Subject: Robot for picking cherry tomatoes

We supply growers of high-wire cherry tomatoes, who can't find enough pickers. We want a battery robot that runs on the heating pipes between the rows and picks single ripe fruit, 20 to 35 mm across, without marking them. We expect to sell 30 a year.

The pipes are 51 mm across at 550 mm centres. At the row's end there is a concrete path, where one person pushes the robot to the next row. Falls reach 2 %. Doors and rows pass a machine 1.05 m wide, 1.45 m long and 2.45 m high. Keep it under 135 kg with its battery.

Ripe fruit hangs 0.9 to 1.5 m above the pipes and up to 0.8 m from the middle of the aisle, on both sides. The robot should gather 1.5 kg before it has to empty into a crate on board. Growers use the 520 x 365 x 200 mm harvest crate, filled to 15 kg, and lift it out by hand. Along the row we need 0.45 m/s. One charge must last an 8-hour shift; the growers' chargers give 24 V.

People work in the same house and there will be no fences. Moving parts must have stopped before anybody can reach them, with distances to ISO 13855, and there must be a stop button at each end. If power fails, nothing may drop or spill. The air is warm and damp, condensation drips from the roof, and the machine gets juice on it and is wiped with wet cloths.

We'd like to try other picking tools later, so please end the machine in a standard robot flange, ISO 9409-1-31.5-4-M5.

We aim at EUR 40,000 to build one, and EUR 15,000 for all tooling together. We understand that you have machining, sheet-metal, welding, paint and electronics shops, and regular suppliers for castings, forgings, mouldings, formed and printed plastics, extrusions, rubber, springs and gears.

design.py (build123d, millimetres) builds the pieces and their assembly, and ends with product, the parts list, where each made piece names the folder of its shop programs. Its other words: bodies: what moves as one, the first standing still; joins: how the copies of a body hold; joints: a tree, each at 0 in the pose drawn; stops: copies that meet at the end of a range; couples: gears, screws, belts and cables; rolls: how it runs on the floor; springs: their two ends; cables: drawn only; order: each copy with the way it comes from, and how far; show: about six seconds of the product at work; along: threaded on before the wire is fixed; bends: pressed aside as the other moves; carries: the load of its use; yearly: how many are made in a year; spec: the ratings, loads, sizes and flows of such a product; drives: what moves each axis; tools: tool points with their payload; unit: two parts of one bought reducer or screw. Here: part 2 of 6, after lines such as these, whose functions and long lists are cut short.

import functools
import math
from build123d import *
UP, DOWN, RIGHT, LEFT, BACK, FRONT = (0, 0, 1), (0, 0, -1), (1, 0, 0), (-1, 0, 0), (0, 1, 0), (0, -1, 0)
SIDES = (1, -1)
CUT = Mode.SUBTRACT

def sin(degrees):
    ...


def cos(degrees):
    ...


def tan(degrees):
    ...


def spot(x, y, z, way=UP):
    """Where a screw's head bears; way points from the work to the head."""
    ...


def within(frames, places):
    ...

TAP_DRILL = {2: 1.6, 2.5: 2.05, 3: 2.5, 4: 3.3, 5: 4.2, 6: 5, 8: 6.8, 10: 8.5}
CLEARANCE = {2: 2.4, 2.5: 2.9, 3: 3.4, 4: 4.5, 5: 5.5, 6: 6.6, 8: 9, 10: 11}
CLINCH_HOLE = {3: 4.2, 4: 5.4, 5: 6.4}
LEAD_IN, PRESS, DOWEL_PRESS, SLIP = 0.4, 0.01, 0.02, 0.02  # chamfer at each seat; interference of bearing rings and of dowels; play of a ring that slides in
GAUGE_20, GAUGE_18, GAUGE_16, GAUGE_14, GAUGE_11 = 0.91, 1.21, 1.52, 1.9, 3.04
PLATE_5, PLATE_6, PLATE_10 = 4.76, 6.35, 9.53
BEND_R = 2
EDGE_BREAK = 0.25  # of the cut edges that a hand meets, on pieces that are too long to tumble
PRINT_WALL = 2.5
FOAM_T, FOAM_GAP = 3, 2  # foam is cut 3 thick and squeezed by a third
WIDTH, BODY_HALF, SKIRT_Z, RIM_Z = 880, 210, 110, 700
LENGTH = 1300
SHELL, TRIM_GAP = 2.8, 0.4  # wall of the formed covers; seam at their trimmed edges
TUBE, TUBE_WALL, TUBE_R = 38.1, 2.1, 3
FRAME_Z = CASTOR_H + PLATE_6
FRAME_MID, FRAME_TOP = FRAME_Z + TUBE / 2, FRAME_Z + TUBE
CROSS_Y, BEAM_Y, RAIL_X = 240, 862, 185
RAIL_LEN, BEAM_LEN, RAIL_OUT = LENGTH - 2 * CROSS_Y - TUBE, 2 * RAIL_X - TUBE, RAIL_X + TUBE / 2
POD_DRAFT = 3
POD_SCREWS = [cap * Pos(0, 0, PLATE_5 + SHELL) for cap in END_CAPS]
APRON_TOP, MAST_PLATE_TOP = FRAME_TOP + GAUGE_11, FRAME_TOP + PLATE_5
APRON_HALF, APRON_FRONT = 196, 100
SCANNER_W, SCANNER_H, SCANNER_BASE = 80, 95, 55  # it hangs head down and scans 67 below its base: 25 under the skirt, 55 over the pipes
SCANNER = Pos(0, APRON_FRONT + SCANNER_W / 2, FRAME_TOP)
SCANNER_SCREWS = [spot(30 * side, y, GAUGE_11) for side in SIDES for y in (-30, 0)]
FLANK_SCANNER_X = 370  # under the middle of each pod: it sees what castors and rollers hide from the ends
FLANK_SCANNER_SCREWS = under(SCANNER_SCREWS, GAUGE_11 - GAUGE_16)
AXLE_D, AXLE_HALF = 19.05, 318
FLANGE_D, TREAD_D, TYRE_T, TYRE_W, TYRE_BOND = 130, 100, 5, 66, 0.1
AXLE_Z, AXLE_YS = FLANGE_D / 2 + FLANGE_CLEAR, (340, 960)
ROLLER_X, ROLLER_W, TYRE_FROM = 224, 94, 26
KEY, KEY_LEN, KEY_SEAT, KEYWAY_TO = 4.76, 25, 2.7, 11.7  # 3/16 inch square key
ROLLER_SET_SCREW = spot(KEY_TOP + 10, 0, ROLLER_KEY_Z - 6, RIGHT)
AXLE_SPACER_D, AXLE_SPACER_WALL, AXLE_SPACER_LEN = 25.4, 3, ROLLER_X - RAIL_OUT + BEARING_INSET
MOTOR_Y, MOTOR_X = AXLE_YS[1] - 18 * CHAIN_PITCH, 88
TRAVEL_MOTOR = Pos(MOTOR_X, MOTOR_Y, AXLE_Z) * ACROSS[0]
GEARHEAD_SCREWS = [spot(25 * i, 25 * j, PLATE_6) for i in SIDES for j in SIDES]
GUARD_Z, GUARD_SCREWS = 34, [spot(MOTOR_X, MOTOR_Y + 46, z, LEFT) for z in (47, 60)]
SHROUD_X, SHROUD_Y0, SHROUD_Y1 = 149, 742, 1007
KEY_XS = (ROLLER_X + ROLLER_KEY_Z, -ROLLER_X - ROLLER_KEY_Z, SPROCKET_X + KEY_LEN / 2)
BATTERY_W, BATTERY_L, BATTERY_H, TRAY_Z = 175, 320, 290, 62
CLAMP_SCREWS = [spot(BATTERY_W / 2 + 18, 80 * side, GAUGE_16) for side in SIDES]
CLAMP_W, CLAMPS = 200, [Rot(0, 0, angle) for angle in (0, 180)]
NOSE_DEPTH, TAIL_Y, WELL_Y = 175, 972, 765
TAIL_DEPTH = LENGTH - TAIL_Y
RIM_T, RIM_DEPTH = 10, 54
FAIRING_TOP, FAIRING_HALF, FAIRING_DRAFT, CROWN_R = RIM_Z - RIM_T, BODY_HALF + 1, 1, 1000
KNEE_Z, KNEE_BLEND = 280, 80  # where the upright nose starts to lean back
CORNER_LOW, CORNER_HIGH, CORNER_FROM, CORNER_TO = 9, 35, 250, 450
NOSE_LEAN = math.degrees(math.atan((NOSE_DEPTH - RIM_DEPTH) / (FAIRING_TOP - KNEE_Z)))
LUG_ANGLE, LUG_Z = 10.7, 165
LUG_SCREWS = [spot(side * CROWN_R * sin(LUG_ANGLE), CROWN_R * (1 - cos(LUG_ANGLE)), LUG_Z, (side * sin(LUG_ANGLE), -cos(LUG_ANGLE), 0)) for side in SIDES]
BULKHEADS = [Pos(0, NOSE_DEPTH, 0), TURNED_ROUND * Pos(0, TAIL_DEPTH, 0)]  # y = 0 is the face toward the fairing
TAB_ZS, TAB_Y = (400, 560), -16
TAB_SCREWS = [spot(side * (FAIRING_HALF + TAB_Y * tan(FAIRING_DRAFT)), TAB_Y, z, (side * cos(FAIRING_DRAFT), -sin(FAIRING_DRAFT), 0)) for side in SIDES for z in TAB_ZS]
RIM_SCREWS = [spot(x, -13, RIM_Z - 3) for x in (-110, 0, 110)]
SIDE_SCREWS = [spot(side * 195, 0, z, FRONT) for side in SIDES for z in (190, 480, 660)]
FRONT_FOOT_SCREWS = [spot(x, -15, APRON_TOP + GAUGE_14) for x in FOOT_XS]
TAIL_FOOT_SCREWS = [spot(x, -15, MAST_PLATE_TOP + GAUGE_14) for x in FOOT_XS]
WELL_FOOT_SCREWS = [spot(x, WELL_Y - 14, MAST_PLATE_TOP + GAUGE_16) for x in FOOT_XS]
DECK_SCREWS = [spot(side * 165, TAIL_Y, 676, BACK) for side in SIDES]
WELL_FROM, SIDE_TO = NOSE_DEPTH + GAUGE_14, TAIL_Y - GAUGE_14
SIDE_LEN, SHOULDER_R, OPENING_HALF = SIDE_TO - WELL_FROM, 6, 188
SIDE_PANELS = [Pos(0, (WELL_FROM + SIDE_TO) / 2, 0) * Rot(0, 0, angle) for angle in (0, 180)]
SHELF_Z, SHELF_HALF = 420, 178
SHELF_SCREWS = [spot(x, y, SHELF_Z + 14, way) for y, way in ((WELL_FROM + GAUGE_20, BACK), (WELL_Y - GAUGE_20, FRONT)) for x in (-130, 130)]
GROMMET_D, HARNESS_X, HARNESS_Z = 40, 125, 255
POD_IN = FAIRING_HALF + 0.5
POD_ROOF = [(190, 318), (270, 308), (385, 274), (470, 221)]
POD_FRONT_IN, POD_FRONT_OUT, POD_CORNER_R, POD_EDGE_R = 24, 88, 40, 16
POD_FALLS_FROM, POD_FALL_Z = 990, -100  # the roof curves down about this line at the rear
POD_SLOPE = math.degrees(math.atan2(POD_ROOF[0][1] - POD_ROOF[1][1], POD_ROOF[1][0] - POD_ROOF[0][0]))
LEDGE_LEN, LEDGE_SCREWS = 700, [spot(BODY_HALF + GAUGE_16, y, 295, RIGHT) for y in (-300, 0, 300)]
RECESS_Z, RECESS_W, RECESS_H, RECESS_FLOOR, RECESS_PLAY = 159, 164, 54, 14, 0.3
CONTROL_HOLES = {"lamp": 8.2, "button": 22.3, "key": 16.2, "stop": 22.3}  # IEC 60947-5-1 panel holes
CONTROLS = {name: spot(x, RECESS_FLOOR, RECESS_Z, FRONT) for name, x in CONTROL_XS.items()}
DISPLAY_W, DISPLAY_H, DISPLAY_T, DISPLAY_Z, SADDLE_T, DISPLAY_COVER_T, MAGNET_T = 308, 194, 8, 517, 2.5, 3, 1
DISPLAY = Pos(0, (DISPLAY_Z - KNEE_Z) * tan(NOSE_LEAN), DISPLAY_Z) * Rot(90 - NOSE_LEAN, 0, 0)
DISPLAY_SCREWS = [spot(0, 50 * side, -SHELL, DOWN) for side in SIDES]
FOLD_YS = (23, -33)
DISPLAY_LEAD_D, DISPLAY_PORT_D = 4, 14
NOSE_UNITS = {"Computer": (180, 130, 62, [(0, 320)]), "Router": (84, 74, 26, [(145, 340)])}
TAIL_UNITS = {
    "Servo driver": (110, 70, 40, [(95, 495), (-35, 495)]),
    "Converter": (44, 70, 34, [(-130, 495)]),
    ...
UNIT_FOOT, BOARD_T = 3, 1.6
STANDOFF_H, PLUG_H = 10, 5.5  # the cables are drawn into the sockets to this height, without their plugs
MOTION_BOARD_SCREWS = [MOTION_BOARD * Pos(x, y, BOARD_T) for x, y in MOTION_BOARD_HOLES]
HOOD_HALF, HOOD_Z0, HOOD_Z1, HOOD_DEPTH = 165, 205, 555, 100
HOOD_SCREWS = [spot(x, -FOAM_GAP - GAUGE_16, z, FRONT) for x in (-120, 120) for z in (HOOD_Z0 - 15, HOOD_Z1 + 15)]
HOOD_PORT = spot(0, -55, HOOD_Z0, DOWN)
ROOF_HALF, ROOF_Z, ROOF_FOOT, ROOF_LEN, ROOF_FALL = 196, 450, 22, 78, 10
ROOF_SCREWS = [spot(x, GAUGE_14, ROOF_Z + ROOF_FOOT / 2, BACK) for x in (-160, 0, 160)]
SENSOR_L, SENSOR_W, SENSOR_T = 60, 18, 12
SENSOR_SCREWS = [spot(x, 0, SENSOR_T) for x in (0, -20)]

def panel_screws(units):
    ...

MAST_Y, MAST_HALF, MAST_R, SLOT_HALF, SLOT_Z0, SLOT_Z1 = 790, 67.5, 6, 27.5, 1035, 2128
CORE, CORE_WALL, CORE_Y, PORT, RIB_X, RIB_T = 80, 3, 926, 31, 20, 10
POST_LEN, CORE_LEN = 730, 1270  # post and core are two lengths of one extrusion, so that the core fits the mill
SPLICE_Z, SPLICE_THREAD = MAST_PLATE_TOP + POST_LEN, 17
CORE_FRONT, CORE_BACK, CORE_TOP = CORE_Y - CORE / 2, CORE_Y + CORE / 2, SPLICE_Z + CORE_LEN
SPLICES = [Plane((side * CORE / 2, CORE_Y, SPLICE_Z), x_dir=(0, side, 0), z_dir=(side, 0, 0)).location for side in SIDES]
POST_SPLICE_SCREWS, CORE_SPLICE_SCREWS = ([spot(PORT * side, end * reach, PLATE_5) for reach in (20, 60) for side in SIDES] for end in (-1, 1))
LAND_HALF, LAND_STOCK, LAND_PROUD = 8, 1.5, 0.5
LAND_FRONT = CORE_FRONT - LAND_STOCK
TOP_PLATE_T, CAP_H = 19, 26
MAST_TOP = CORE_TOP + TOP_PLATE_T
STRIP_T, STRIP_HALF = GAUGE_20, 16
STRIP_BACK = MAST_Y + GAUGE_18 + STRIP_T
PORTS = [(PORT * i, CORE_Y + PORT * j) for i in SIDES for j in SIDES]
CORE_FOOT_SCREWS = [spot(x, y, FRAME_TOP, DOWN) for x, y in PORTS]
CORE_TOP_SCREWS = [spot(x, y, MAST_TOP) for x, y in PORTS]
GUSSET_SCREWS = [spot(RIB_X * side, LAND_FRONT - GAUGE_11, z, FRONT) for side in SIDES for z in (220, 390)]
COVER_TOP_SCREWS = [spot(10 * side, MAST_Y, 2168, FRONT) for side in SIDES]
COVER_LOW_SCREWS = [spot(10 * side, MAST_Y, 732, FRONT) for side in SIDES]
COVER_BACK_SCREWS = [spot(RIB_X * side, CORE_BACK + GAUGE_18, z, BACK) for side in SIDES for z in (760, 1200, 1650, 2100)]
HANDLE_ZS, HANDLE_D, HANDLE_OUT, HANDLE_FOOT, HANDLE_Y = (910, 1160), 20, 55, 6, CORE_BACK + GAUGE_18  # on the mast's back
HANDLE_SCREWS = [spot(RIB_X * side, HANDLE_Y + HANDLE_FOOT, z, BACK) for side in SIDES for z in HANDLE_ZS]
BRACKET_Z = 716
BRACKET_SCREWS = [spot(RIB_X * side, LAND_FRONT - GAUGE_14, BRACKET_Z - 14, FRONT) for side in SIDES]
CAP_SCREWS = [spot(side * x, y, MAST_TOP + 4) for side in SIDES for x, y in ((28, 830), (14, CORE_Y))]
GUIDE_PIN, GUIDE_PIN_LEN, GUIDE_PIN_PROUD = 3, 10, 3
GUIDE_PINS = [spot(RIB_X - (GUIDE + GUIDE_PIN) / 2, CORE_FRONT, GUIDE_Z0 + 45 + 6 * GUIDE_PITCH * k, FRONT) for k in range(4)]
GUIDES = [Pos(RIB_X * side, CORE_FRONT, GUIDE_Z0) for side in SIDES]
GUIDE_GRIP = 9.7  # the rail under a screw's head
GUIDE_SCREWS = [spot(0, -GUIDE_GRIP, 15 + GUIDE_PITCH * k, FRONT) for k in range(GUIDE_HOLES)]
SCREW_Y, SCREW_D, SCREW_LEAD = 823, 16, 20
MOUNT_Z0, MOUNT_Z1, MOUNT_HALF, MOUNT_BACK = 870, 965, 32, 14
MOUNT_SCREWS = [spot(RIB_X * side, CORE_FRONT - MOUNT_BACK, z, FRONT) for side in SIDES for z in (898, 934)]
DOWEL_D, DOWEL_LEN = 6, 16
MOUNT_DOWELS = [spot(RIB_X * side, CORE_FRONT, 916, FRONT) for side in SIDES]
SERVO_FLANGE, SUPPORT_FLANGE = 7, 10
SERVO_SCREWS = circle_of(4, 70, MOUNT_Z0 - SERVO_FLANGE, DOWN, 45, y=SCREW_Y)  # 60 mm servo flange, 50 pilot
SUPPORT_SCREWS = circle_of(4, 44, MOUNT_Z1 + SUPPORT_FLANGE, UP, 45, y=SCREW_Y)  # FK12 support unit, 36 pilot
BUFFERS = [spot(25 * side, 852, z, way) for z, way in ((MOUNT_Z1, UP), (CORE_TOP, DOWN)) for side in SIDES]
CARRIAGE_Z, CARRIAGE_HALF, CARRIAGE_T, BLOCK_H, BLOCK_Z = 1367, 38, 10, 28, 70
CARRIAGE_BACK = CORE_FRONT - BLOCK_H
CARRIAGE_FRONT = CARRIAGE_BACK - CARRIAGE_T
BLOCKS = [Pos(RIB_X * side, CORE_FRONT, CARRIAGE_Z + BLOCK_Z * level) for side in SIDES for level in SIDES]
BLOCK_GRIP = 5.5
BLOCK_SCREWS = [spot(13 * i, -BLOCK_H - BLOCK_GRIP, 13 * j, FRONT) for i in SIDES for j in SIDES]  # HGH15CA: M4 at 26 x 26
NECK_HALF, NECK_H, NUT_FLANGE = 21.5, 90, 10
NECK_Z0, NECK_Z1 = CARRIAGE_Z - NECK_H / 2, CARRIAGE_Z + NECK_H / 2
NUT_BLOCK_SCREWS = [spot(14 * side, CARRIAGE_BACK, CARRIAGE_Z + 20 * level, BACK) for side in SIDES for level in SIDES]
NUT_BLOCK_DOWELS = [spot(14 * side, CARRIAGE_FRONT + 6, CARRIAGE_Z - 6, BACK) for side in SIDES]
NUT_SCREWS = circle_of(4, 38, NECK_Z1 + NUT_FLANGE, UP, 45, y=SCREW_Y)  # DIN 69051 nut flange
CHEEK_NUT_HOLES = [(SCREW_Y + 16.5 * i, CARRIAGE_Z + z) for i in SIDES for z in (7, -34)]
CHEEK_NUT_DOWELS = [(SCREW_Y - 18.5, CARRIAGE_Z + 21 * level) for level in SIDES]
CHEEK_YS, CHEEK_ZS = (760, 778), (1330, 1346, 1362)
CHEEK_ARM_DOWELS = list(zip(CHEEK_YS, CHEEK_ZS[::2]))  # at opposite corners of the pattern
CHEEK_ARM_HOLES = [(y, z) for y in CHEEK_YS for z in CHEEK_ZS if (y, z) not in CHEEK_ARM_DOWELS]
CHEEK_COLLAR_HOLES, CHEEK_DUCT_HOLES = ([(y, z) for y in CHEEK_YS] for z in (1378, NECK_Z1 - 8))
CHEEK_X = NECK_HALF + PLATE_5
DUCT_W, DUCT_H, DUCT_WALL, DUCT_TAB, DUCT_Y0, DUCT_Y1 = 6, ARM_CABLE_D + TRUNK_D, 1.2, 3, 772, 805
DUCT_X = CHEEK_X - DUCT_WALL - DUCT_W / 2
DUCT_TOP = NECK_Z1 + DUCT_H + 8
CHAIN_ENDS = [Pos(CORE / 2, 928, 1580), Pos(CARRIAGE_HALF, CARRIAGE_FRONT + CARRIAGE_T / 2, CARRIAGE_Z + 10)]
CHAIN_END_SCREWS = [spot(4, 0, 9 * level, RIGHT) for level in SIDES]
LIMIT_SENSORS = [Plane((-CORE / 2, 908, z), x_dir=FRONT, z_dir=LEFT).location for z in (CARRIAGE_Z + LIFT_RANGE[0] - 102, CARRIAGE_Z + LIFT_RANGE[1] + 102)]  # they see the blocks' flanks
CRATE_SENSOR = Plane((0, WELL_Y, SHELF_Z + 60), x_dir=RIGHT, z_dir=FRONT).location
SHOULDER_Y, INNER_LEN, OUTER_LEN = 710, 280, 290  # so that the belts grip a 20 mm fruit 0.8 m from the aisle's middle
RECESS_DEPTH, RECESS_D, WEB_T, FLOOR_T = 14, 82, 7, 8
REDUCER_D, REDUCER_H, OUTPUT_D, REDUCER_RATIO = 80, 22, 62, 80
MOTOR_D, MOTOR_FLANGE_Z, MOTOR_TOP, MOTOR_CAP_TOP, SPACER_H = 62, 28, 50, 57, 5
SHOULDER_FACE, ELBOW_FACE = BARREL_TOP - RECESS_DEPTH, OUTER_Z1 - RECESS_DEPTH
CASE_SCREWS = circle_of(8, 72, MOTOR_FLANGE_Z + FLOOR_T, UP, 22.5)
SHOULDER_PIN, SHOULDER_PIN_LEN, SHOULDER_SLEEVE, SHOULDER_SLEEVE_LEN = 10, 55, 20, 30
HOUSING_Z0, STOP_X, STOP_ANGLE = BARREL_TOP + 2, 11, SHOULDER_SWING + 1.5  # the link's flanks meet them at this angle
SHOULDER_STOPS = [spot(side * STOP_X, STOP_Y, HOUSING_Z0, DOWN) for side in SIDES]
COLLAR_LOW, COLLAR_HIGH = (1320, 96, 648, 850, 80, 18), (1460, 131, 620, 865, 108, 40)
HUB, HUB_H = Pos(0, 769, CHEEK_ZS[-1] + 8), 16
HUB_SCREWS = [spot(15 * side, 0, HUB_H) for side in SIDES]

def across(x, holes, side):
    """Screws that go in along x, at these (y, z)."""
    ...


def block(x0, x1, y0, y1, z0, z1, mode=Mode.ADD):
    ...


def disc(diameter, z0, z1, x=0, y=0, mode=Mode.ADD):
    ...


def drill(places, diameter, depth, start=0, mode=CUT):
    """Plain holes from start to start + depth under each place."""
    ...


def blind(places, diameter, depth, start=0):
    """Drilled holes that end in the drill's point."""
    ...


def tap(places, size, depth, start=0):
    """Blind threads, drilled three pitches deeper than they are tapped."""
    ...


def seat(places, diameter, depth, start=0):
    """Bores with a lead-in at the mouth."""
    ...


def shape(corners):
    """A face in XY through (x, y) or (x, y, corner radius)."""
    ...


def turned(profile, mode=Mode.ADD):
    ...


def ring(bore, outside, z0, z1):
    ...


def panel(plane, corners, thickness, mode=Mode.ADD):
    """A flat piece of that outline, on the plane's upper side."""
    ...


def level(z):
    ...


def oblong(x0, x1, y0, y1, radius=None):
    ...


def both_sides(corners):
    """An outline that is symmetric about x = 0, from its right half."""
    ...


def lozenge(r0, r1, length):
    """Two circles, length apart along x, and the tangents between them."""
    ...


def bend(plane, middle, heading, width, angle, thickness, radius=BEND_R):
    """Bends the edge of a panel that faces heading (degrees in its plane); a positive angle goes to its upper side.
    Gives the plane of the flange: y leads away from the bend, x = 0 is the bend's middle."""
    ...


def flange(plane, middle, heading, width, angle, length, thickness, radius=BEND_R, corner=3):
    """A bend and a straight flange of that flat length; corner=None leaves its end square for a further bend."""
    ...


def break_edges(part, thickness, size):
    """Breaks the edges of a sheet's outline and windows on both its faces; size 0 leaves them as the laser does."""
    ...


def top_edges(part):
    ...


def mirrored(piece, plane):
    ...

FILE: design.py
def make_motor_plate():
    """Hangs under the mast plate, astride the beam and the rear axle: the inner wall of the chain's case. Its slots tension the chain."""
    top, beam, axle, rear = FRAME_TOP - AXLE_Z, MOTOR_Y - BEAM_Y + TUBE / 2, MOTOR_Y - AXLE_YS[1], MOTOR_Y - SHROUD_Y1 - GAUGE_16
    with BuildPart() as part:
        panel(Plane.XY, [(top, rear), (top, 48), (-46, 48, 8), (-46, beam, 8), (-14, beam, 8), (-14, rear, 8)], PLATE_6)
        panel(Plane.XY, oblong(top - TUBE - 0.5, top, beam - TUBE - 0.5, beam), PLATE_6, CUT)
        panel(Plane.XY, oblong(-40, 12, axle - 12, axle + 12, 11), PLATE_6, CUT)
        with BuildSketch():
            SlotCenterToCenter(6, 36, rotation=90)
            with Locations(*[(place.position.X, place.position.Y) for place in GEARHEAD_SCREWS]):
                SlotCenterToCenter(6, CLEARANCE[6], rotation=90)
        extrude(amount=PLATE_6, mode=CUT)
        drill(within([TRAVEL_MOTOR.inverse()], GUARD_SCREWS), CLEARANCE[5], PLATE_6)
    return part.part


def make_chain_shroud(edge_break=EDGE_BREAK):
    """Closes the chain's case from the mast plate down to the guard; sprocket and key pass under its edge."""
    wall = Plane((SHROUD_X, 0, 0), x_dir=BACK, z_dir=RIGHT)
    y0, y1, edge, low = SHROUD_Y0 + BEND_R, SHROUD_Y1 - BEND_R, AXLE_Z + 30.5, AXLE_Z + 12
    with BuildPart() as part:
        panel(wall, [(y0, FRAME_TOP), (y0, edge), (MOTOR_Y + 36, edge, 3), (MOTOR_Y + 36, low, 3), (y1 - 15, low, 3), (y1 - 15, edge, 3), (y1, edge), (y1, FRAME_TOP)], GAUGE_16)
        panel(wall, oblong(BEAM_Y - TUBE / 2 - 0.5, BEAM_Y + TUBE / 2 + 0.5, FRAME_Z - 0.5, FRAME_TOP), GAUGE_16, CUT)
        for y, heading in ((y0, 180), (y1, 0)):
            flange(wall, (y, (edge + FRAME_TOP) / 2), heading, FRAME_TOP - edge, -90, SHROUD_X - BEND_R - MOTOR_X - PLATE_6 - 0.5, GAUGE_16)
        break_edges(part, GAUGE_16, edge_break)
    return part.part


def make_apron():
    """Carries a bulkhead, a laser scanner under it, and the foot of a fairing on two lugs."""
    deck, radius, lug_half, notch_half = level(FRAME_TOP), 3, 9, 166
    reach = CROWN_R - SHELL - GAUGE_11 - radius - 0.04
    root = Vector(reach * sin(LUG_ANGLE), CROWN_R - reach * cos(LUG_ANGLE))
    along = Vector(cos(LUG_ANGLE), sin(LUG_ANGLE)) * lug_half
    inner, outer = root - along, root + along
    with BuildPart() as part:
        panel(deck, both_sides([(notch_half, APRON_FRONT, 10), (notch_half, 70), (inner.X, inner.Y), (outer.X, outer.Y), (outer.X - 3, 50), (APRON_HALF, 120),
                                (APRON_HALF, CROSS_Y + 5, 5)]), GAUGE_11)
        for side in SIDES:
            flange(deck, (side * root.X, root.Y), side * LUG_ANGLE - 90, 2 * lug_half, 90, 18, GAUGE_11, radius)
        drill(LUG_SCREWS, CLINCH_HOLE[5], GAUGE_11 + 1, SHELL)
        drill(within([SCANNER], SCANNER_SCREWS), CLEARANCE[5], GAUGE_11)
        drill(within(BULKHEADS[:1], FRONT_FOOT_SCREWS), CLINCH_HOLE[5], GAUGE_11, GAUGE_14)
    return part.part


def make_scanner_arm():
    """A channel that laps on to a frame rail and carries a laser scanner under the pod."""
    half, tip, root, lap = SCANNER_W / 2 + 1, -SCANNER_W / 2, FLANK_SCANNER_X - RAIL_OUT, 12
    with BuildPart() as part:
        panel(Plane.XY, both_sides([(half, tip), (half, root), (half - 4, root), (half - 4, root + lap, 3)]), GAUGE_16)
        for side in SIDES:
            flange(Plane.XY, (side * half, (tip + root) / 2), 90 - 90 * side, root - tip, -90, 16, GAUGE_16)
        panel(Plane.XY, oblong(-26, 26, 20, root - 20, 15), GAUGE_16, CUT)
        drill(FLANK_SCANNER_SCREWS, CLEARANCE[5], GAUGE_16)
    return part.part


def make_battery_tray(edge_break=EDGE_BREAK):
    floor, step = level(-GAUGE_16), BEND_R + GAUGE_16
    half, length, lip_half = BEAM_LEN / 2 - 2 - step, BATTERY_L - 2 * BEND_R + 3, 90
    rise = FRAME_TOP - TRAY_Z - 2 * BEND_R
    with BuildPart() as part:
        panel(floor, oblong(-half, half, -length / 2, length / 2), GAUGE_16)
        for side in SIDES:
            flange(floor, (0, side * length / 2), 90 * side, 2 * lip_half, 90, 18, GAUGE_16)
            for reach in (lip_half, -lip_half - 3):  # reliefs
                block(reach, reach + 3, side * length / 2, side * (length / 2 - 3), -GAUGE_16, 0, CUT)
            wall = flange(floor, (side * half, 0), 90 - 90 * side, length, 90, rise, GAUGE_16, corner=None)
            flange(wall, (0, rise), 90, length, -90, 22, GAUGE_16)
        drill(within(CLAMPS, CLAMP_SCREWS), CLINCH_HOLE[5], GAUGE_16, GAUGE_16)
        break_edges(part, GAUGE_16, edge_break)
    return part.part


# ================================================================ running gear
def key_seat(x):
    with BuildSketch(level(AXLE_D / 2 - KEY_SEAT)) as slot:
        with Locations((x, 0)):
            SlotOverall(KEY_LEN, KEY)
    extrude(slot.sketch, KEY, mode=CUT)


def make_axle():
    with BuildPart() as part:
        Cylinder(AXLE_D / 2, 2 * AXLE_HALF, rotation=(0, 90, 0))
        for x in KEY_XS:
            key_seat(x)
    return part.part


def make_axle_spacer():
    """Sets the gauge, and passes the flange's side thrust to the bearing."""
    with BuildPart() as part:
        ring(AXLE_SPACER_D - 2 * AXLE_SPACER_WALL, AXLE_SPACER_D, 0, AXLE_SPACER_LEN)
    return part.part


HUB_D = TREAD_D - 2 * TYRE_T
RAIL_ROLLER = [(AXLE_D + 0.02, 0, 0.5), (44, 0, 1), (44, 12), (FLANGE_D, 12, 1), (FLANGE_D, 22, 1), (TREAD_D + 4, TYRE_FROM), (HUB_D, TYRE_FROM),
               (HUB_D, ROLLER_W, 1), (76, ROLLER_W, 0.5), (76, 44), (AXLE_D + 0.02, 44, 0.5)]


def make_rail_roller():
    """Rides the pipe on its tyre; the flange only guides it."""
    with BuildPart() as part:
        turned(RAIL_ROLLER)
        block(0, KEYWAY_TO, -KEY / 2, KEY / 2, 0, 44, CUT)
        drill([ROLLER_SET_SCREW], 5, 12, -1)
    return part.part


def make_tyre():
    with BuildPart() as part:
        ring(HUB_D + TYRE_BOND, TREAD_D, 0, TYRE_W)
    return part.part


def make_chain_guard(edge_break=EDGE_BREAK):
    """A trough with closed ends, which goes on from below."""
    floor, step = level(GUARD_Z), BEND_R + GAUGE_16
    x0, x1, y0, y1, root = MOTOR_X + PLATE_6 + step, 142, MOTOR_Y - 42, AXLE_YS[1] + 42, MOTOR_Y + 36
    height, slot = FRAME_Z - 2 - GUARD_Z - step, (y0 + y1) / 2 - AXLE_YS[1]
    front, rear = y0 + 0.5, y1 - 0.5  # the floor stops short of the ends' bends
    with BuildPart() as part:
        panel(floor, [(x1, front), (x1, rear), (x0, rear), (x0, root), (x0 + 2, root), (x0 + 2, front)], GAUGE_16)
        flange(floor, (x0, (root + rear) / 2), 180, rear - root, 90, 68 - GUARD_Z - step, GAUGE_16)
        wall = flange(floor, (x1, (y0 + y1) / 2), 0, rear - front, 90, height, GAUGE_16, corner=None)
        panel(wall, oblong((y0 - y1) / 2, (y1 - y0) / 2, 2, height), GAUGE_16)
        panel(wall, oblong(slot - 12, slot + 12, AXLE_Z - 12 - GUARD_Z - step, 2 * height, 11), GAUGE_16, CUT)
        for end in SIDES:
            flange(wall, (end * (y1 - y0) / 2, height / 2 + 1), 90 - 90 * end, height - 2, 90, 40, GAUGE_16)
        drill(GUARD_SCREWS, CLINCH_HOLE[4], GAUGE_16, PLATE_6)
        break_edges(part, GAUGE_16, edge_break)
    return part.part


def make_battery_clamp():
    wall, step = Plane((BATTERY_W / 2 + 0.5, 0, 0), x_dir=BACK, z_dir=RIGHT), BEND_R + GAUGE_16
    width, high = CLAMP_W, BATTERY_H + FOAM_GAP - BEND_R
    with BuildPart() as part:
        panel(wall, oblong(-width / 2, width / 2, step, high), GAUGE_16)
        panel(wall, oblong(-70, 70, 40, high - 40, 15), GAUGE_16, CUT)
        flange(wall, (0, step), -90, width, 90, 24, GAUGE_16)
        flange(wall, (0, high), 90, width, -90, 18, GAUGE_16)
        drill(CLAMP_SCREWS, CLEARANCE[5], GAUGE_16)
    return part.part


def make_clamp_pad():
    """Under the clamp's lip: it takes up the battery's tolerance and presses it down."""
    with BuildPart() as part:
        panel(level(BATTERY_H + FOAM_GAP - FOAM_T), oblong(BATTERY_W / 2 - 19, BATTERY_W / 2 - 4, 5 - CLAMP_W / 2, CLAMP_W / 2 - 5, 2), FOAM_T)
    return part.part


# ================================================================ fairings and pods
def fairing_line(z, depth, inset, back):
    """The level section of nose or tail: side, corner, crowned front, corner, side; inset from the outer face."""
    slope = (depth - RIM_DEPTH) / (FAIRING_TOP - KNEE_Z)
    blend = min(max(z - KNEE_Z + KNEE_BLEND / 2, 0), KNEE_BLEND)
    front = slope * (blend ** 2 / (2 * KNEE_BLEND) + max(z - KNEE_Z - KNEE_BLEND / 2, 0))
    ease = min(max((z - CORNER_FROM) / (CORNER_TO - CORNER_FROM), 0), 1)
    corner = CORNER_LOW + (CORNER_HIGH - CORNER_LOW) * ease ** 2 * (3 - 2 * ease) - inset
    crown, centre = CROWN_R - inset * math.hypot(1, slope * blend / KNEE_BLEND), Vector(0, front + CROWN_R, z)
    out, forward = Vector(cos(FAIRING_DRAFT), -sin(FAIRING_DRAFT)), Vector(-sin(FAIRING_DRAFT), -cos(FAIRING_DRAFT))
    aside = out.dot(Vector(FAIRING_HALF, depth) - centre) - inset - corner
    pivot = centre + out * aside + forward * math.sqrt((crown - corner) ** 2 - aside ** 2)
    radial = (pivot - centre).normalized()
    a, m, b = (pivot + way * corner for way in (radial, (radial + out).normalized(), out))
    end = b - forward * ((back - b.Y) / cos(FAIRING_DRAFT))
    left = lambda point: Vector(-point.X, point.Y, point.Z)
    return [Edge.make_line(left(end), left(b)), Edge.make_three_point_arc(left(b), left(m), left(a)),
            Edge.make_three_point_arc(left(a), centre - Vector(0, crown), a), Edge.make_three_point_arc(a, m, b), Edge.make_line(b, end)]


def closed(edges):
    return Wire([*edges, Edge.make_line(edges[-1] @ 1, edges[0] @ 0)])


def fairing_band(z, depth, width, back):
    outer, inner = (fairing_line(z, depth, inset, back) for inset in (0, width))
    return closed([*outer, Edge.make_line(outer[-1] @ 1, inner[-1] @ 1), *[edge.reversed() for edge in reversed(inner)]])


def fairing(depth):
    """The formed shell of nose or tail, with the window for the controls and its screw holes."""
    add(Solid.make_loft([fairing_band(z, depth, SHELL, depth) for z in range(SKIRT_Z, FAIRING_TOP + 1, 20)]))
    block(-WIDTH / 2, WIDTH / 2, -10, depth - TRIM_GAP, SKIRT_Z - 10, FAIRING_TOP - FOAM_GAP, Mode.INTERSECT)
    with BuildSketch(Plane.XZ) as window:
        with Locations((0, RECESS_Z)):
            SlotOverall(RECESS_W + 2 * RECESS_PLAY, RECESS_H + 2 * RECESS_PLAY)
    extrude(window.sketch, 20, both=True, mode=CUT)
    drill(LUG_SCREWS + within([Pos(0, depth, 0)], TAB_SCREWS), CLEARANCE[5], SHELL + 2, -1)


def make_nose():
    with BuildPart() as part:
        fairing(NOSE_DEPTH)
        drill(within([DISPLAY], DISPLAY_SCREWS), CLEARANCE[4], SHELL + 2, -1)
        drill([DISPLAY], DISPLAY_PORT_D, SHELL + 2, -1)  # the display's lead
    return part.part


TAIL_NOTCH = oblong(CROSS_Y - TUBE / 2 - 5, TAIL_DEPTH + 20, SKIRT_Z - 20, FRAME_TOP + 3, 8)  # clears the frame, under the pods


def make_tail():
    with BuildPart() as part:
        fairing(TAIL_DEPTH)
        panel(Plane.YZ.offset(-WIDTH / 2), TAIL_NOTCH, WIDTH, CUT)
    return part.part


def make_rim():
    """Closes the top of a fairing; drawn about its bulkhead."""
    outline = Pos(0, -NOSE_DEPTH, 0) * Face(closed(fairing_line(FAIRING_TOP, NOSE_DEPTH, 0, WELL_FROM)))
    with BuildPart() as part:
        extrude(outline, RIM_T, dir=UP)
        fillet(top_edges(part).sort_by(Axis.Y)[:-1], 6)
        drill(RIM_SCREWS, CLEARANCE[4], RIM_T)
        drill(RIM_SCREWS, 8.5, 3, -3)
    return part.part


def make_rim_gasket():
    """Stuck under a rim; the fairing's edge presses into it."""
    with BuildPart() as part:
        extrude(Pos(0, -NOSE_DEPTH, 0) * Face(fairing_band(FAIRING_TOP, NOSE_DEPTH, 8, NOSE_DEPTH - TRIM_GAP)), FOAM_T, dir=DOWN)
    return part.part


def pod_form(inset):
    """The right pod as a solid, a little deeper and wider than it is trimmed; inset from the outer face."""
    low, inner = SKIRT_Z - 20, POD_ROOF[0][0]
    spread = 20 * tan(POD_DRAFT)
    sweep = (POD_FRONT_OUT - POD_FRONT_IN) / (WIDTH / 2 - POD_IN)
    front = POD_FRONT_IN - (POD_IN - inner) * sweep - spread
    smaller = lambda face, by: Face(face.outer_wire().offset_2d(-by, Kind.INTERSECTION)) if by else face
    section = shape([POD_ROOF[0], *[(*corner, 60) for corner in POD_ROOF[1:3]], POD_ROOF[3], (POD_ROOF[3][0], 0), (inner, 0)])
    section = Plane.XZ.offset(-POD_FALLS_FROM) * smaller(section, inset)
    plan = shape([(inner, front), (WIDTH / 2 + spread, POD_FRONT_OUT - spread, POD_CORNER_R), (WIDTH / 2 + spread, LENGTH - POD_FRONT_OUT + spread, POD_CORNER_R), (inner, LENGTH - front)])
    with BuildPart() as part:
        extrude(section, POD_FALLS_FROM, dir=FRONT)
        revolve(section, Axis((0, POD_FALLS_FROM, POD_FALL_Z), LEFT), 75)
        block(inner, WIDTH / 2 + 10, POD_FALLS_FROM - 10, LENGTH, 0, SKIRT_Z - 5)
        extrude(level(low) * smaller(plan, inset / cos(POD_DRAFT)), 260, dir=UP, taper=POD_DRAFT, mode=Mode.INTERSECT)
        roof = [face for face in part.faces() if face.normal_at().Z > 0.5]
        walls = [edge for face in part.faces() if abs(face.normal_at().Z) < 0.2 and face.normal_at().X > -0.5 for edge in face.edges()]
        fillet([edge for face in roof for edge in face.edges() if edge in walls], POD_EDGE_R - inset)
    return part.part


@functools.cache
def make_right_pod():
    with BuildPart() as part:
        add(pod_form(0))
        split(bisect_by=level(SKIRT_Z))
        split(bisect_by=Plane.YZ.offset(POD_IN))
        add(pod_form(SHELL), mode=CUT)
        drill(POD_SCREWS[::2], CLEARANCE[5], SHELL + 2, -1)
    return part.part


def make_left_pod():
    return mirrored(make_right_pod(), Plane.YZ)


def under_roof(x):
    """Height of the underside of a pod's roof near the body."""
    return POD_ROOF[0][1] - (x - POD_ROOF[0][0]) * tan(POD_SLOPE) - SHELL / cos(POD_SLOPE)


def make_pod_ledge():
    """Bears the inner edge of a pod's roof between the bulkheads."""
    wall, step = Plane((BODY_HALF, 0, 0), x_dir=BACK, z_dir=RIGHT), BEND_R + GAUGE_16
    high = under_roof(BODY_HALF + step) - (step + 0.03) / cos(POD_SLOPE)
    with BuildPart() as part:
        panel(wall, both_sides([(LEDGE_LEN / 2, high - 25, 3), (LEDGE_LEN / 2, high)]), GAUGE_16)
        flange(wall, (0, high), 90, LEDGE_LEN, 90 + POD_SLOPE, 25, GAUGE_16)
        drill(LEDGE_SCREWS, CLEARANCE[5], GAUGE_16)  # oversize, to set it against the roof
    return part.part


def make_button_recess():
    """Glued behind the window of a fairing."""
    front = Plane((0, 0, RECESS_Z), x_dir=RIGHT, z_dir=BACK)
    slot = lambda more: Pos((RECESS_H - RECESS_W) / 2, 0) * lozenge(RECESS_H / 2 + more, RECESS_H / 2 + more, RECESS_W - RECESS_H)
    with BuildPart() as part:
        panel(front, slot(9), RECESS_FLOOR)
        disc(2 * (CROWN_R - SHELL - 0.05), SKIRT_Z, KNEE_Z, y=CROWN_R, mode=Mode.INTERSECT)
        disc(2 * (CROWN_R - SHELL - 3), SKIRT_Z, KNEE_Z, y=CROWN_R, mode=CUT)
        panel(front, slot(0), RECESS_FLOOR + PRINT_WALL)
        disc(2 * CROWN_R, SKIRT_Z, KNEE_Z, y=CROWN_R, mode=Mode.INTERSECT)
        panel(front, slot(-2), RECESS_FLOOR, CUT)
        for name, place in CONTROLS.items():
            drill([place], CONTROL_HOLES[name], PRINT_WALL)
    return part.part


def make_display_saddle():
    """Fills the wedge between the crowned nose and the flat display."""
    radius = CROWN_R / cos(NOSE_LEAN) + 0.05
    with BuildPart() as part:
        panel(level(-14), oblong(-146, 146, -76, 76, 8), 14 + SADDLE_T)
        for side in SIDES:
            panel(level(-14), oblong(side * 16, side * 138, -66, 66, 8), 14 + SADDLE_T, CUT)
        with Locations((0, 0, 0.05 - radius)):
            Cylinder(radius, 200, rotation=(90, 0, 0), mode=CUT)
        drill(DISPLAY_SCREWS, CLEARANCE[4], 10)
        disc(DISPLAY_PORT_D + 6, -5, 5, mode=CUT)  # clear of the bush, which seals in the nose's wall
    return part.part


def make_display_cover():
    """Shades the screen."""
    with BuildPart() as part:
        panel(Plane.XY, oblong(-DISPLAY_W / 2, DISPLAY_W / 2, -DISPLAY_H / 2, DISPLAY_H / 2, 4), DISPLAY_COVER_T)
        for y in FOLD_YS:
            block(-DISPLAY_W, DISPLAY_W, y - 1.75, y + 1.75, 1, DISPLAY_COVER_T, CUT)
    return part.part


# ================================================================ body sheet metal
def bulkhead(foot, foot_screws, units):
    """The wall behind a fairing: a foot, a top flange for the rim, tabs for the fairing, and ears under the pods' roofs."""
    web, step = Plane((0, GAUGE_14, 0), x_dir=RIGHT, z_dir=FRONT), BEND_R + GAUGE_14
    low, high, edge = foot + step, FAIRING_TOP - step, BODY_HALF - 2
    root, tab = FAIRING_HALF - SHELL - step - 0.04, 30
    tabs = [corner for z in TAB_ZS for corner in ((edge, z - tab / 2 - 3), (root - 2, z - tab / 2 - 3), (root - 2, z - tab / 2), (root, z - tab / 2),
                                                  (root, z + tab / 2), (root - 2, z + tab / 2), (root - 2, z + tab / 2 + 3), (edge, z + tab / 2 + 3))]
    panel(web, both_sides([(160, low), (160, low + 3), (edge, low + 3), (edge, 240), (260, 285, 3), (260, under_roof(260), 3), (edge, under_roof(edge)), *tabs,
                           (edge, FAIRING_TOP), (133, FAIRING_TOP), (133, high - 2), (130, high - 2), (130, high)]), GAUGE_14)
    flange(web, (0, low), -90, 320, 90, 23, GAUGE_14)
    flange(web, (0, high), 90, 260, 90, 20, GAUGE_14)
    for side in SIDES:
        for z in TAB_ZS:
            flange(web, (side * root, z), 90 - 90 * side, tab, 90 + FAIRING_DRAFT, 23, GAUGE_14)
    drill(foot_screws, CLEARANCE[5], GAUGE_14)
    drill(TAB_SCREWS, CLINCH_HOLE[5], GAUGE_14 + 1, SHELL - 0.5)
    drill(RIM_SCREWS, CLINCH_HOLE[4], GAUGE_14, RIM_T - 3)
    drill(SIDE_SCREWS, CLEARANCE[4], GAUGE_14)
    drill(panel_screws(units), CLINCH_HOLE[4], GAUGE_14, UNIT_FOOT)


def make_front_bulkhead():
    with BuildPart() as part:
        bulkhead(APRON_TOP, FRONT_FOOT_SCREWS, NOSE_UNITS)
        drill(within([BULKHEADS[0].inverse()], SHELF_SCREWS[:2]), CLINCH_HOLE[4], GAUGE_14, GAUGE_20)
        drill([spot(-HARNESS_X, 0, HARNESS_Z, FRONT)], GROMMET_D, GAUGE_14)
        drill(ROOF_SCREWS, CLEARANCE[4], GAUGE_14)
    return part.part


def make_tail_bulkhead():
    with BuildPart() as part:
        bulkhead(MAST_PLATE_TOP, TAIL_FOOT_SCREWS, TAIL_UNITS)
        drill(within([BULKHEADS[1].inverse()], DECK_SCREWS), CLEARANCE[4], GAUGE_14)
        drill(HOOD_SCREWS, CLINCH_HOLE[4], GAUGE_14, FOAM_GAP + GAUGE_16)
        drill(MOTION_BOARD_SCREWS, CLINCH_HOLE[3], STANDOFF_H + BOARD_T)
        drill([spot(side * HARNESS_X, 0, HARNESS_Z, FRONT) for side in SIDES], GROMMET_D, GAUGE_14)
    return part.part

def make_deck(edge_break=EDGE_BREAK):
    """The rear wall of the crate's well, folded over to the deck round the mast."""
    wall, step, radius = Plane((0, WELL_Y + GAUGE_16, 0), x_dir=RIGHT, z_dir=FRONT), BEND_R + GAUGE_16, 8
    low, high, half = MAST_PLATE_TOP + step, RIM_Z - radius - GAUGE_16, OPENING_HALF - 0.5
    start = WELL_Y + GAUGE_16 + radius
    length, notch = SIDE_TO - step - start, MAST_HALF - GAUGE_18
    with BuildPart() as part:
        panel(wall, both_sides([(160, low), (160, low + 3), (BODY_HALF - 3, low + 3, 3), (BODY_HALF - 3, high - 4, 3), (half, high - 4), (half, high)]), GAUGE_16)
        flange(wall, (0, low), -90, 320, 90, 22, GAUGE_16)
        top = bend(wall, (0, high), 90, 2 * half, -90, GAUGE_16, radius)
        panel(top, both_sides([(half, 0), (half, length), (notch, length), (notch, MAST_Y + GAUGE_18 - start, MAST_R)]), GAUGE_16)
        for side in SIDES:
            flange(top, (side * (notch + 180) / 2, length), 90, 180 - notch, -90, 30, GAUGE_16)
            block(side * 180, side * BODY_HALF, SIDE_TO - step - 3, SIDE_TO, RIM_Z - 5, RIM_Z, CUT)
        drill(WELL_FOOT_SCREWS, CLEARANCE[5], GAUGE_16)
        drill(DECK_SCREWS, CLINCH_HOLE[4], GAUGE_16, GAUGE_14)
        drill(SHELF_SCREWS[2:], CLINCH_HOLE[4], GAUGE_16, GAUGE_20)
        drill(within([CRATE_SENSOR], SENSOR_SCREWS), CLINCH_HOLE[3], GAUGE_16, SENSOR_T)
        drill([spot(side * HARNESS_X, WELL_Y, HARNESS_Z, FRONT) for side in SIDES], GROMMET_D, GAUGE_16)
        drill([CRATE_SENSOR * Pos(-55, 0, 0)], 8, GAUGE_16)
        break_edges(part, GAUGE_16, edge_break)
    return part.part


def make_body_side(edge_break=EDGE_BREAK):
    """Its rolled-over top edge is the side of the rim."""
    wall, step = Plane((BODY_HALF - GAUGE_16, 0, 0), x_dir=BACK, z_dir=RIGHT), BEND_R + GAUGE_16
    half, low, high = SIDE_LEN / 2, FRAME_TOP + GAUGE_16 + 1, RIM_Z - SHOULDER_R - GAUGE_16
    z0, z1 = 172, 678
    with BuildPart() as part:
        panel(wall, both_sides([(half, low), (half, z0 - 2), (half - step - 2, z0 - 2), (half - step - 2, z0), (half - step, z0),
                                (half - step, z1), (half - step - 2, z1), (half - step - 2, z1 + 2), (half, z1 + 2), (half, high)]), GAUGE_16)
        flange(wall, (0, high), 90, SIDE_LEN, -90, BODY_HALF - GAUGE_16 - SHOULDER_R - OPENING_HALF, GAUGE_16, SHOULDER_R, corner=None)
        for end in SIDES:
            flange(wall, (end * (half - step), (z0 + z1) / 2), 90 - 90 * end, z1 - z0, -90, 21, GAUGE_16)
        drill(within([SIDE_PANELS[0].inverse() * frame for frame in BULKHEADS], SIDE_SCREWS), CLINCH_HOLE[4], GAUGE_16, GAUGE_14)
        drill(LEDGE_SCREWS, CLINCH_HOLE[4], GAUGE_16, GAUGE_16)
        break_edges(part, GAUGE_16, edge_break)
    return part.part


def make_crate_shelf():
    floor, radius = level(SHELF_Z - GAUGE_20), 1
    step = radius + GAUGE_20
    half, y0, y1 = SHELF_HALF - step, WELL_FROM + step, WELL_Y - step
    with BuildPart() as part:
        panel(floor, both_sides([(half - 3, y0), (half - 3, y0 + 3), (half, y0 + 3), (half, y1 - 3), (half - 3, y1 - 3), (half - 3, y1)]), GAUGE_20)
        for side, y in zip(SIDES, (y1, y0)):
            flange(floor, (side * half, (y0 + y1) / 2), 90 - 90 * side, y1 - y0 - 6, 90, 24, GAUGE_20, radius)
            flange(floor, (0, y), 90 * side, 2 * half - 6, 90, 24, GAUGE_20, radius)
        drill(SHELF_SCREWS, CLEARANCE[4], GAUGE_20)
    return part.part


def make_crate_stop():
    """Leads the crate to the middle of its well and keeps it there."""
    width, root = 200, 1 + BEND_R + GAUGE_16
    with BuildPart() as part:
        panel(Plane.XY, both_sides([(width / 2, root), (width / 2, root + 20, 3)]), GAUGE_16)
        flange(Plane.XY, (0, root), -90, width, 105, 20, GAUGE_16)
    return part.part


def make_hood():
    """Keeps drips and fingers off the drivers and the stop circuit; air passes its corners and grommets."""
    lid, step = Plane((0, GAUGE_16 - HOOD_DEPTH, (HOOD_Z0 + HOOD_Z1) / 2), x_dir=RIGHT, z_dir=FRONT), BEND_R + GAUGE_16
    half, tall = HOOD_HALF - step, (HOOD_Z1 - HOOD_Z0) / 2 - step
    deep = HOOD_DEPTH - step - FOAM_GAP
    with BuildPart() as part:
        panel(lid, both_sides([(half - 2, -tall), (half - 2, 2 - tall), (half, 2 - tall), (half, tall - 2), (half - 2, tall - 2), (half - 2, tall)]), GAUGE_16)
        for side in SIDES:
            flange(lid, (side * half, 0), 90 - 90 * side, 2 * tall - 4, -90, deep, GAUGE_16, corner=None)
            wall = flange(lid, (0, side * tall), 90 * side, 2 * half - 4, -90, deep - step, GAUGE_16, corner=None)
            flange(wall, (0, deep - step), 90, 2 * half - 4, 90, 22, GAUGE_16)
        drill(HOOD_SCREWS, CLEARANCE[4], GAUGE_16)
        drill([HOOD_PORT], GROMMET_D, GAUGE_16)
    return part.part


def make_hood_gasket():
    """Stops the water that runs down the bulkhead."""
    with BuildPart() as part:
        panel(Plane.XZ, oblong(-HOOD_HALF - 5, HOOD_HALF + 5, HOOD_Z0 - 24, HOOD_Z1 + 24, 5), FOAM_T)
        panel(Plane.XZ, oblong(7 - HOOD_HALF, HOOD_HALF - 7, HOOD_Z0 + 4, HOOD_Z1 - 4, 5), FOAM_T, CUT)
        drill(HOOD_SCREWS, 8.5, FOAM_GAP + GAUGE_16)  # round the spacers that limit its squeeze
    return part.part


def make_drip_roof():
    """Sheds what comes down inside the nose past computer and router; it is open below and at the sides for their air."""
    foot = Plane.XZ.offset(FOAM_GAP)
    with BuildPart() as part:
        panel(foot, both_sides([(ROOF_HALF, ROOF_Z), (ROOF_HALF, ROOF_Z + ROOF_FOOT, 3)]), GAUGE_16)
        roof = flange(foot, (0, ROOF_Z), -90, 2 * ROOF_HALF, 90 - ROOF_FALL, ROOF_LEN, GAUGE_16, corner=None)
        flange(roof, (0, ROOF_LEN), 90, 2 * ROOF_HALF, ROOF_FALL - 90, 15, GAUGE_16)
        drill(ROOF_SCREWS, CLINCH_HOLE[4], GAUGE_16, GAUGE_14 + FOAM_GAP)
    return part.part


def make_roof_gasket():
    with BuildPart() as part:
        panel(Plane.XZ, oblong(-ROOF_HALF, ROOF_HALF, ROOF_Z, ROOF_Z + ROOF_FOOT, 3), FOAM_T)
        drill(ROOF_SCREWS, 8.5, FOAM_T, GAUGE_14)
    return part.part


# ================================================================ mast
def core_outline(stock=LAND_STOCK):
    face, land = LAND_PROUD - CORE / 2, -stock - CORE / 2
    return both_sides([(RIB_X - LAND_HALF, face), (RIB_X - LAND_HALF, land), (RIB_X + LAND_HALF, land), (RIB_X + LAND_HALF, face), (CORE / 2, face), (CORE / 2, CORE / 2)])


def core_void():
    """The hollow of the extrusion: it leaves ribs behind the rails and metal round the four screw ports."""
    wall, rib, boss = CORE / 2 - CORE_WALL, CORE / 2 - RIB_T, PORT - 7
    quarter = [(wall, boss), (boss, boss), (boss, rib), (RIB_X - 13, rib), (RIB_X - 13, wall)]
    return both_sides([(x, -y) for x, y in reversed(quarter)] + quarter)


def on_post(place):
    return place.position.Z < SPLICE_Z


# The threads in the walls: places, size, where the metal starts, its thickness
POST_THREADS = [(GUSSET_SCREWS, 6, GAUGE_11, RIB_T + LAND_STOCK), (BRACKET_SCREWS, 4, GAUGE_14, RIB_T + LAND_STOCK),
                ([place for place in COVER_BACK_SCREWS if on_post(place)], 4, GAUGE_18, RIB_T)]
LAND_THREADS = [(within(GUIDES, GUIDE_SCREWS), 4, GUIDE_GRIP, RIB_T), (MOUNT_SCREWS, 6, MOUNT_BACK, RIB_T)]
CORE_THREADS = [(HANDLE_SCREWS, 6, HANDLE_FOOT + GAUGE_18, RIB_T), ([place for place in COVER_BACK_SCREWS if not on_post(place)], 4, GAUGE_18, RIB_T),
                (within(LIMIT_SENSORS, SENSOR_SCREWS), 3, SENSOR_T, CORE_WALL), (within(CHAIN_ENDS[:1], CHAIN_END_SCREWS), 3, 4, CORE_WALL)]
PORT_THREAD = 22


def mast_length(z0, length, outline, splice_screws, wall_threads):
    foot = Plane((0, CORE_Y, z0))
    panel(foot, outline, length)
    panel(foot, core_void(), length, CUT)
    drill([spot(x, y, z0 + length) for x, y in PORTS], TAP_DRILL[8], length)
    tap(within(SPLICES, splice_screws), 6, SPLICE_THREAD, PLATE_5)
    for places, size, start, thickness in wall_threads:
        drill(places, size, thickness, start)


def make_mast_post():
    with BuildPart() as part:
        mast_length(MAST_PLATE_TOP, POST_LEN, core_outline(), POST_SPLICE_SCREWS, POST_THREADS)
        drill(CORE_FOOT_SCREWS, 8, PORT_THREAD, PLATE_5)
    return part.part


def make_mast_core():
    with BuildPart() as part:
        mast_length(SPLICE_Z, CORE_LEN, core_outline(0), CORE_SPLICE_SCREWS, LAND_THREADS + CORE_THREADS)
        drill(GUIDE_PINS, GUIDE_PIN - DOWEL_PRESS, RIB_T)
        drill(MOUNT_DOWELS, DOWEL_D - DOWEL_PRESS, RIB_T)
        drill(CORE_TOP_SCREWS, 8, PORT_THREAD, TOP_PLATE_T)
    return part.part


def make_splice_plate():
    """The core stands on the post; by friction the two plates hold about 350 Nm, five times what the loaded arm asks."""
    with BuildPart() as part:
        panel(Plane.XY, oblong(1 - CORE / 2, CORE / 2 - 1, -72, 72, 5), PLATE_5)
        drill(POST_SPLICE_SCREWS + CORE_SPLICE_SCREWS, CLEARANCE[6], PLATE_5)
    return part.part


@functools.cache
def make_right_mast_cover(edge_break=EDGE_BREAK):
    wall, step = Plane((MAST_HALF - GAUGE_18, 0, 0), x_dir=BACK, z_dir=RIGHT), MAST_R + GAUGE_18
    y0, y1, z0 = MAST_Y + step, CORE_BACK - MAST_R, RIM_Z + 0.3
    with BuildPart() as part:
        panel(wall, oblong(y0, y1, z0, MAST_TOP), GAUGE_18)
        for y, heading in ((y0, 180), (y1, 0)):
            flange(wall, (y, (z0 + MAST_TOP) / 2), heading, MAST_TOP - z0, -90, MAST_HALF - step - 0.4, GAUGE_18, MAST_R, corner=None)
        panel(Plane.XZ.offset(-MAST_Y - GAUGE_18), oblong(-SLOT_HALF, SLOT_HALF, SLOT_Z0, SLOT_Z1, 2), GAUGE_18, CUT)
        drill(COVER_TOP_SCREWS + COVER_LOW_SCREWS + COVER_BACK_SCREWS, CLEARANCE[4], GAUGE_18)
        drill(HANDLE_SCREWS, CLEARANCE[6], GAUGE_18, HANDLE_FOOT)
        break_edges(part, GAUGE_18, edge_break)
    return part.part


def make_left_mast_cover(edge_break=EDGE_BREAK):
    return mirrored(make_right_mast_cover(edge_break), Plane.YZ)


def make_slot_strip(edge_break=EDGE_BREAK):
    """Covers the middle of the slot and carries a brush for each side; the carriage's cheeks pass through the bristles."""
    with BuildPart() as part:
        panel(Plane.XZ.offset(-STRIP_BACK), oblong(-STRIP_HALF, STRIP_HALF, BRACKET_Z + 5, MAST_TOP, 2), STRIP_T)
        drill(COVER_TOP_SCREWS + COVER_LOW_SCREWS, CLEARANCE[4], STRIP_T, GAUGE_18)
        break_edges(part, STRIP_T, edge_break)
    return part.part


def make_cover_bracket():
    web, step = level(BRACKET_Z), BEND_R + GAUGE_14
    with BuildPart() as part:
        panel(web, oblong(-30, 30, STRIP_BACK + step, LAND_FRONT - step), GAUGE_14)
        flange(web, (0, STRIP_BACK + step), -90, 60, 90, 22, GAUGE_14)
        flange(web, (0, LAND_FRONT - step), 90, 60, -90, 21, GAUGE_14)
        drill(COVER_LOW_SCREWS, CLINCH_HOLE[4], GAUGE_14, STRIP_BACK - MAST_Y)
        drill(BRACKET_SCREWS, CLEARANCE[4], GAUGE_14)
    return part.part


def make_mast_cap():
    outline = lambda inset: oblong(inset - MAST_HALF, MAST_HALF - inset, MAST_Y + inset, CORE_BACK + GAUGE_18 - inset, MAST_R + GAUGE_18 - inset)
    with BuildPart() as part:
        panel(level(MAST_TOP), outline(0), CAP_H)
        fillet(top_edges(part), 7)
        panel(level(MAST_TOP), outline(3), CAP_H - 4, CUT)
        drill(CAP_SCREWS, 13, CAP_H - 2, 6 - CAP_H, Mode.ADD)
        drill(CAP_SCREWS, 8, CAP_H, -CAP_H)
        drill(CAP_SCREWS, CLEARANCE[4], 4)
    return part.part


def make_top_plate():
    """Carries the upper bearing of the ball screw, which centres it before it is screwed down."""
    with BuildPart() as part:
        panel(level(CORE_TOP), oblong(-CORE / 2, CORE / 2, STRIP_BACK, CORE_BACK, 5), TOP_PLATE_T)
        disc(22, CORE_TOP, MAST_TOP, y=SCREW_Y, mode=CUT)
        seat([spot(0, SCREW_Y, CORE_TOP, DOWN)], 26 + SLIP, 9)  # bearing 6000, floating
        drill(CORE_TOP_SCREWS, CLEARANCE[8], TOP_PLATE_T)
        drill(CAP_SCREWS, 4, TOP_PLATE_T, 4)
        drill(BUFFERS[2:], 4, TOP_PLATE_T)
        tap(COVER_TOP_SCREWS, 4, 10, STRIP_BACK - MAST_Y)
    return part.part


def make_screw_mount():
    """Holds the screw's fixed bearings above the coupling and the servo below it; its heel is cut back clear of the post."""
    front, back, low, high = MAST_Y + 3.5, CORE_FRONT - MOUNT_BACK, MOUNT_Z0 + 12, MOUNT_Z1 - 15
    with BuildPart() as part:
        panel(Plane.YZ.offset(-MOUNT_HALF), [(front, MOUNT_Z0), (back + 2, MOUNT_Z0), (CORE_FRONT, low + 10), (CORE_FRONT, MOUNT_Z1), (front, MOUNT_Z1),
                                             (front, high), (back, high, 10), (back, low, 10), (front, low)], 2 * MOUNT_HALF)
        seat([spot(0, SCREW_Y, MOUNT_Z1)], 36, 15)
        seat([spot(0, SCREW_Y, MOUNT_Z0, DOWN)], 50, 12)
        drill(SUPPORT_SCREWS, 4, 15, SUPPORT_FLANGE)
        drill(BUFFERS[:2], 4, 15)
        drill(SERVO_SCREWS, 5, 12, SERVO_FLANGE)
        drill(MOUNT_SCREWS, CLEARANCE[6], MOUNT_BACK)
        drill(MOUNT_DOWELS, DOWEL_D + SLIP, MOUNT_BACK, -MOUNT_BACK)
    return part.part


# ================================================================ carriage
def make_carriage_plate():
    with BuildPart() as part:
        panel(Plane.XZ.offset(-CARRIAGE_BACK), oblong(-CARRIAGE_HALF, CARRIAGE_HALF, CARRIAGE_Z - 100, CARRIAGE_Z + 100, 4), CARRIAGE_T)
        drill(within(BLOCKS, BLOCK_SCREWS), CLEARANCE[4], BLOCK_GRIP)
        drill(within(BLOCKS, BLOCK_SCREWS), 8, 6, -6)
        drill(NUT_BLOCK_SCREWS, CLEARANCE[5], CARRIAGE_T)
        drill(NUT_BLOCK_DOWELS, 4 - DOWEL_PRESS, CARRIAGE_T, -4)
        tap(within(CHAIN_ENDS[1:], CHAIN_END_SCREWS), 3, 8, 4)
    return part.part


def make_nut_block():
    with BuildPart() as part:
        block(-NECK_HALF, NECK_HALF, SCREW_Y - 24, CARRIAGE_FRONT, NECK_Z0, NECK_Z1)
        disc(20, NECK_Z0, NECK_Z1, y=SCREW_Y, mode=CUT)
        seat([spot(0, SCREW_Y, NECK_Z1)], 28, 48)
        tap(NUT_SCREWS, 5, 12, NUT_FLANGE)
        tap(NUT_BLOCK_SCREWS, 5, 12, CARRIAGE_T)
        blind(NUT_BLOCK_DOWELS, 4.02, 8, 6)
        for side in SIDES:
            tap(across(NECK_HALF, CHEEK_NUT_HOLES, side), 6, 13)
        drill(across(NECK_HALF, CHEEK_NUT_DOWELS, 1), DOWEL_D - DOWEL_PRESS, 2 * NECK_HALF)
    return part.part


def make_cheek():
    """One of the two plates that reach through the slot; its dowels set the shoulder's axis upright and bear the arm's moment."""
    with BuildPart() as part:
        panel(Plane.YZ, oblong(SHOULDER_Y + 42, CARRIAGE_FRONT - 0.5, NECK_Z0, NECK_Z1, 3), PLATE_5)
        drill(across(PLATE_5, CHEEK_NUT_HOLES + CHEEK_ARM_HOLES, 1), CLEARANCE[6], PLATE_5)
        drill(across(PLATE_5, CHEEK_NUT_DOWELS + CHEEK_ARM_DOWELS, 1), DOWEL_D + SLIP, PLATE_5)
        drill(across(PLATE_5, CHEEK_COLLAR_HOLES, 1), 4, PLATE_5)
        drill(across(PLATE_5, CHEEK_DUCT_HOLES, 1), 3, PLATE_5)
    return part.part


def make_cable_duct():
    """Clamps the lift's two cables on the right cheek and takes them through the slot; its ridge parts the bristles."""
    half, eaves, tab_end = DUCT_W / 2 + DUCT_WALL, NECK_Z1 + DUCT_H + DUCT_WALL, MAST_Y - 7
    rear = Plane.XZ.offset(-DUCT_Y1)
    with BuildPart() as part:
        panel(rear, [(DUCT_X - half, NECK_Z1), (DUCT_X + half, NECK_Z1), (DUCT_X + half, eaves), (DUCT_X, DUCT_TOP, 1), (DUCT_X - half, eaves)], DUCT_Y1 - DUCT_Y0)
        panel(rear, [(DUCT_X - DUCT_W / 2, NECK_Z1), (DUCT_X + DUCT_W / 2, NECK_Z1), *[(DUCT_X + side * DUCT_W / 2, NECK_Z1 + DUCT_H, 2.5) for side in SIDES]], DUCT_Y1 - DUCT_Y0, CUT)
        panel(Plane.YZ.offset(CHEEK_X), [(CHEEK_YS[0] - 5, NECK_Z1 - 13, 3), (tab_end, NECK_Z1 - 13, 3), (tab_end, eaves), (DUCT_Y0, eaves), (CHEEK_YS[0] - 5, NECK_Z1 - 3, 3)], DUCT_TAB)
        drill(across(CHEEK_X + DUCT_TAB, CHEEK_DUCT_HOLES, 1), CLEARANCE[3], DUCT_TAB)
    return part.part


def make_shoulder_housing():
    """A ring that takes the shoulder module from below, and a tail between the cheeks; drawn about the shoulder axis."""
    z0, z1, flange_z = HOUSING_Z0, COLLAR_LOW[0] - 0.5, SHOULDER_FACE + MOTOR_FLANGE_Z
    tail = MAST_Y - SHOULDER_Y - 3
    screws = within([Pos(0, 0, SHOULDER_FACE)], CASE_SCREWS)
    with BuildPart() as part:
        with BuildSketch(level(z0)) as plan:
            Circle(46)
            Rectangle(2 * NECK_HALF, tail, align=(Align.CENTER, Align.MIN))
            fillet(plan.vertices().group_by(Axis.Y)[-2], 10)
        extrude(amount=z1 - z0)
        block(-NECK_HALF, NECK_HALF, 43, tail, z1, HUB.position.Z)
        disc(MOTOR_D + 0.5, z0, z1, mode=CUT)
        seat([spot(0, 0, z0, DOWN)], REDUCER_D + 0.05, flange_z - z0)
        drill(screws, CLEARANCE[3], FLOOR_T)
        drill(screws, 6.5, 4, -4)
        drill(within([Pos(0, -SHOULDER_Y, 0)], across(NECK_HALF, CHEEK_ARM_HOLES, 1)), 6, 2 * NECK_HALF)
        drill(within([Pos(0, -SHOULDER_Y, 0)], across(NECK_HALF, CHEEK_ARM_DOWELS, 1)), DOWEL_D - DOWEL_PRESS, 2 * NECK_HALF)
        blind(SHOULDER_STOPS, SHOULDER_PIN - DOWEL_PRESS, SHOULDER_PIN_LEN - SHOULDER_SLEEVE_LEN + 1)
        tap(within([Pos(0, -SHOULDER_Y, 0) * HUB], HUB_SCREWS), 3, 6, HUB_H)
    return part.part
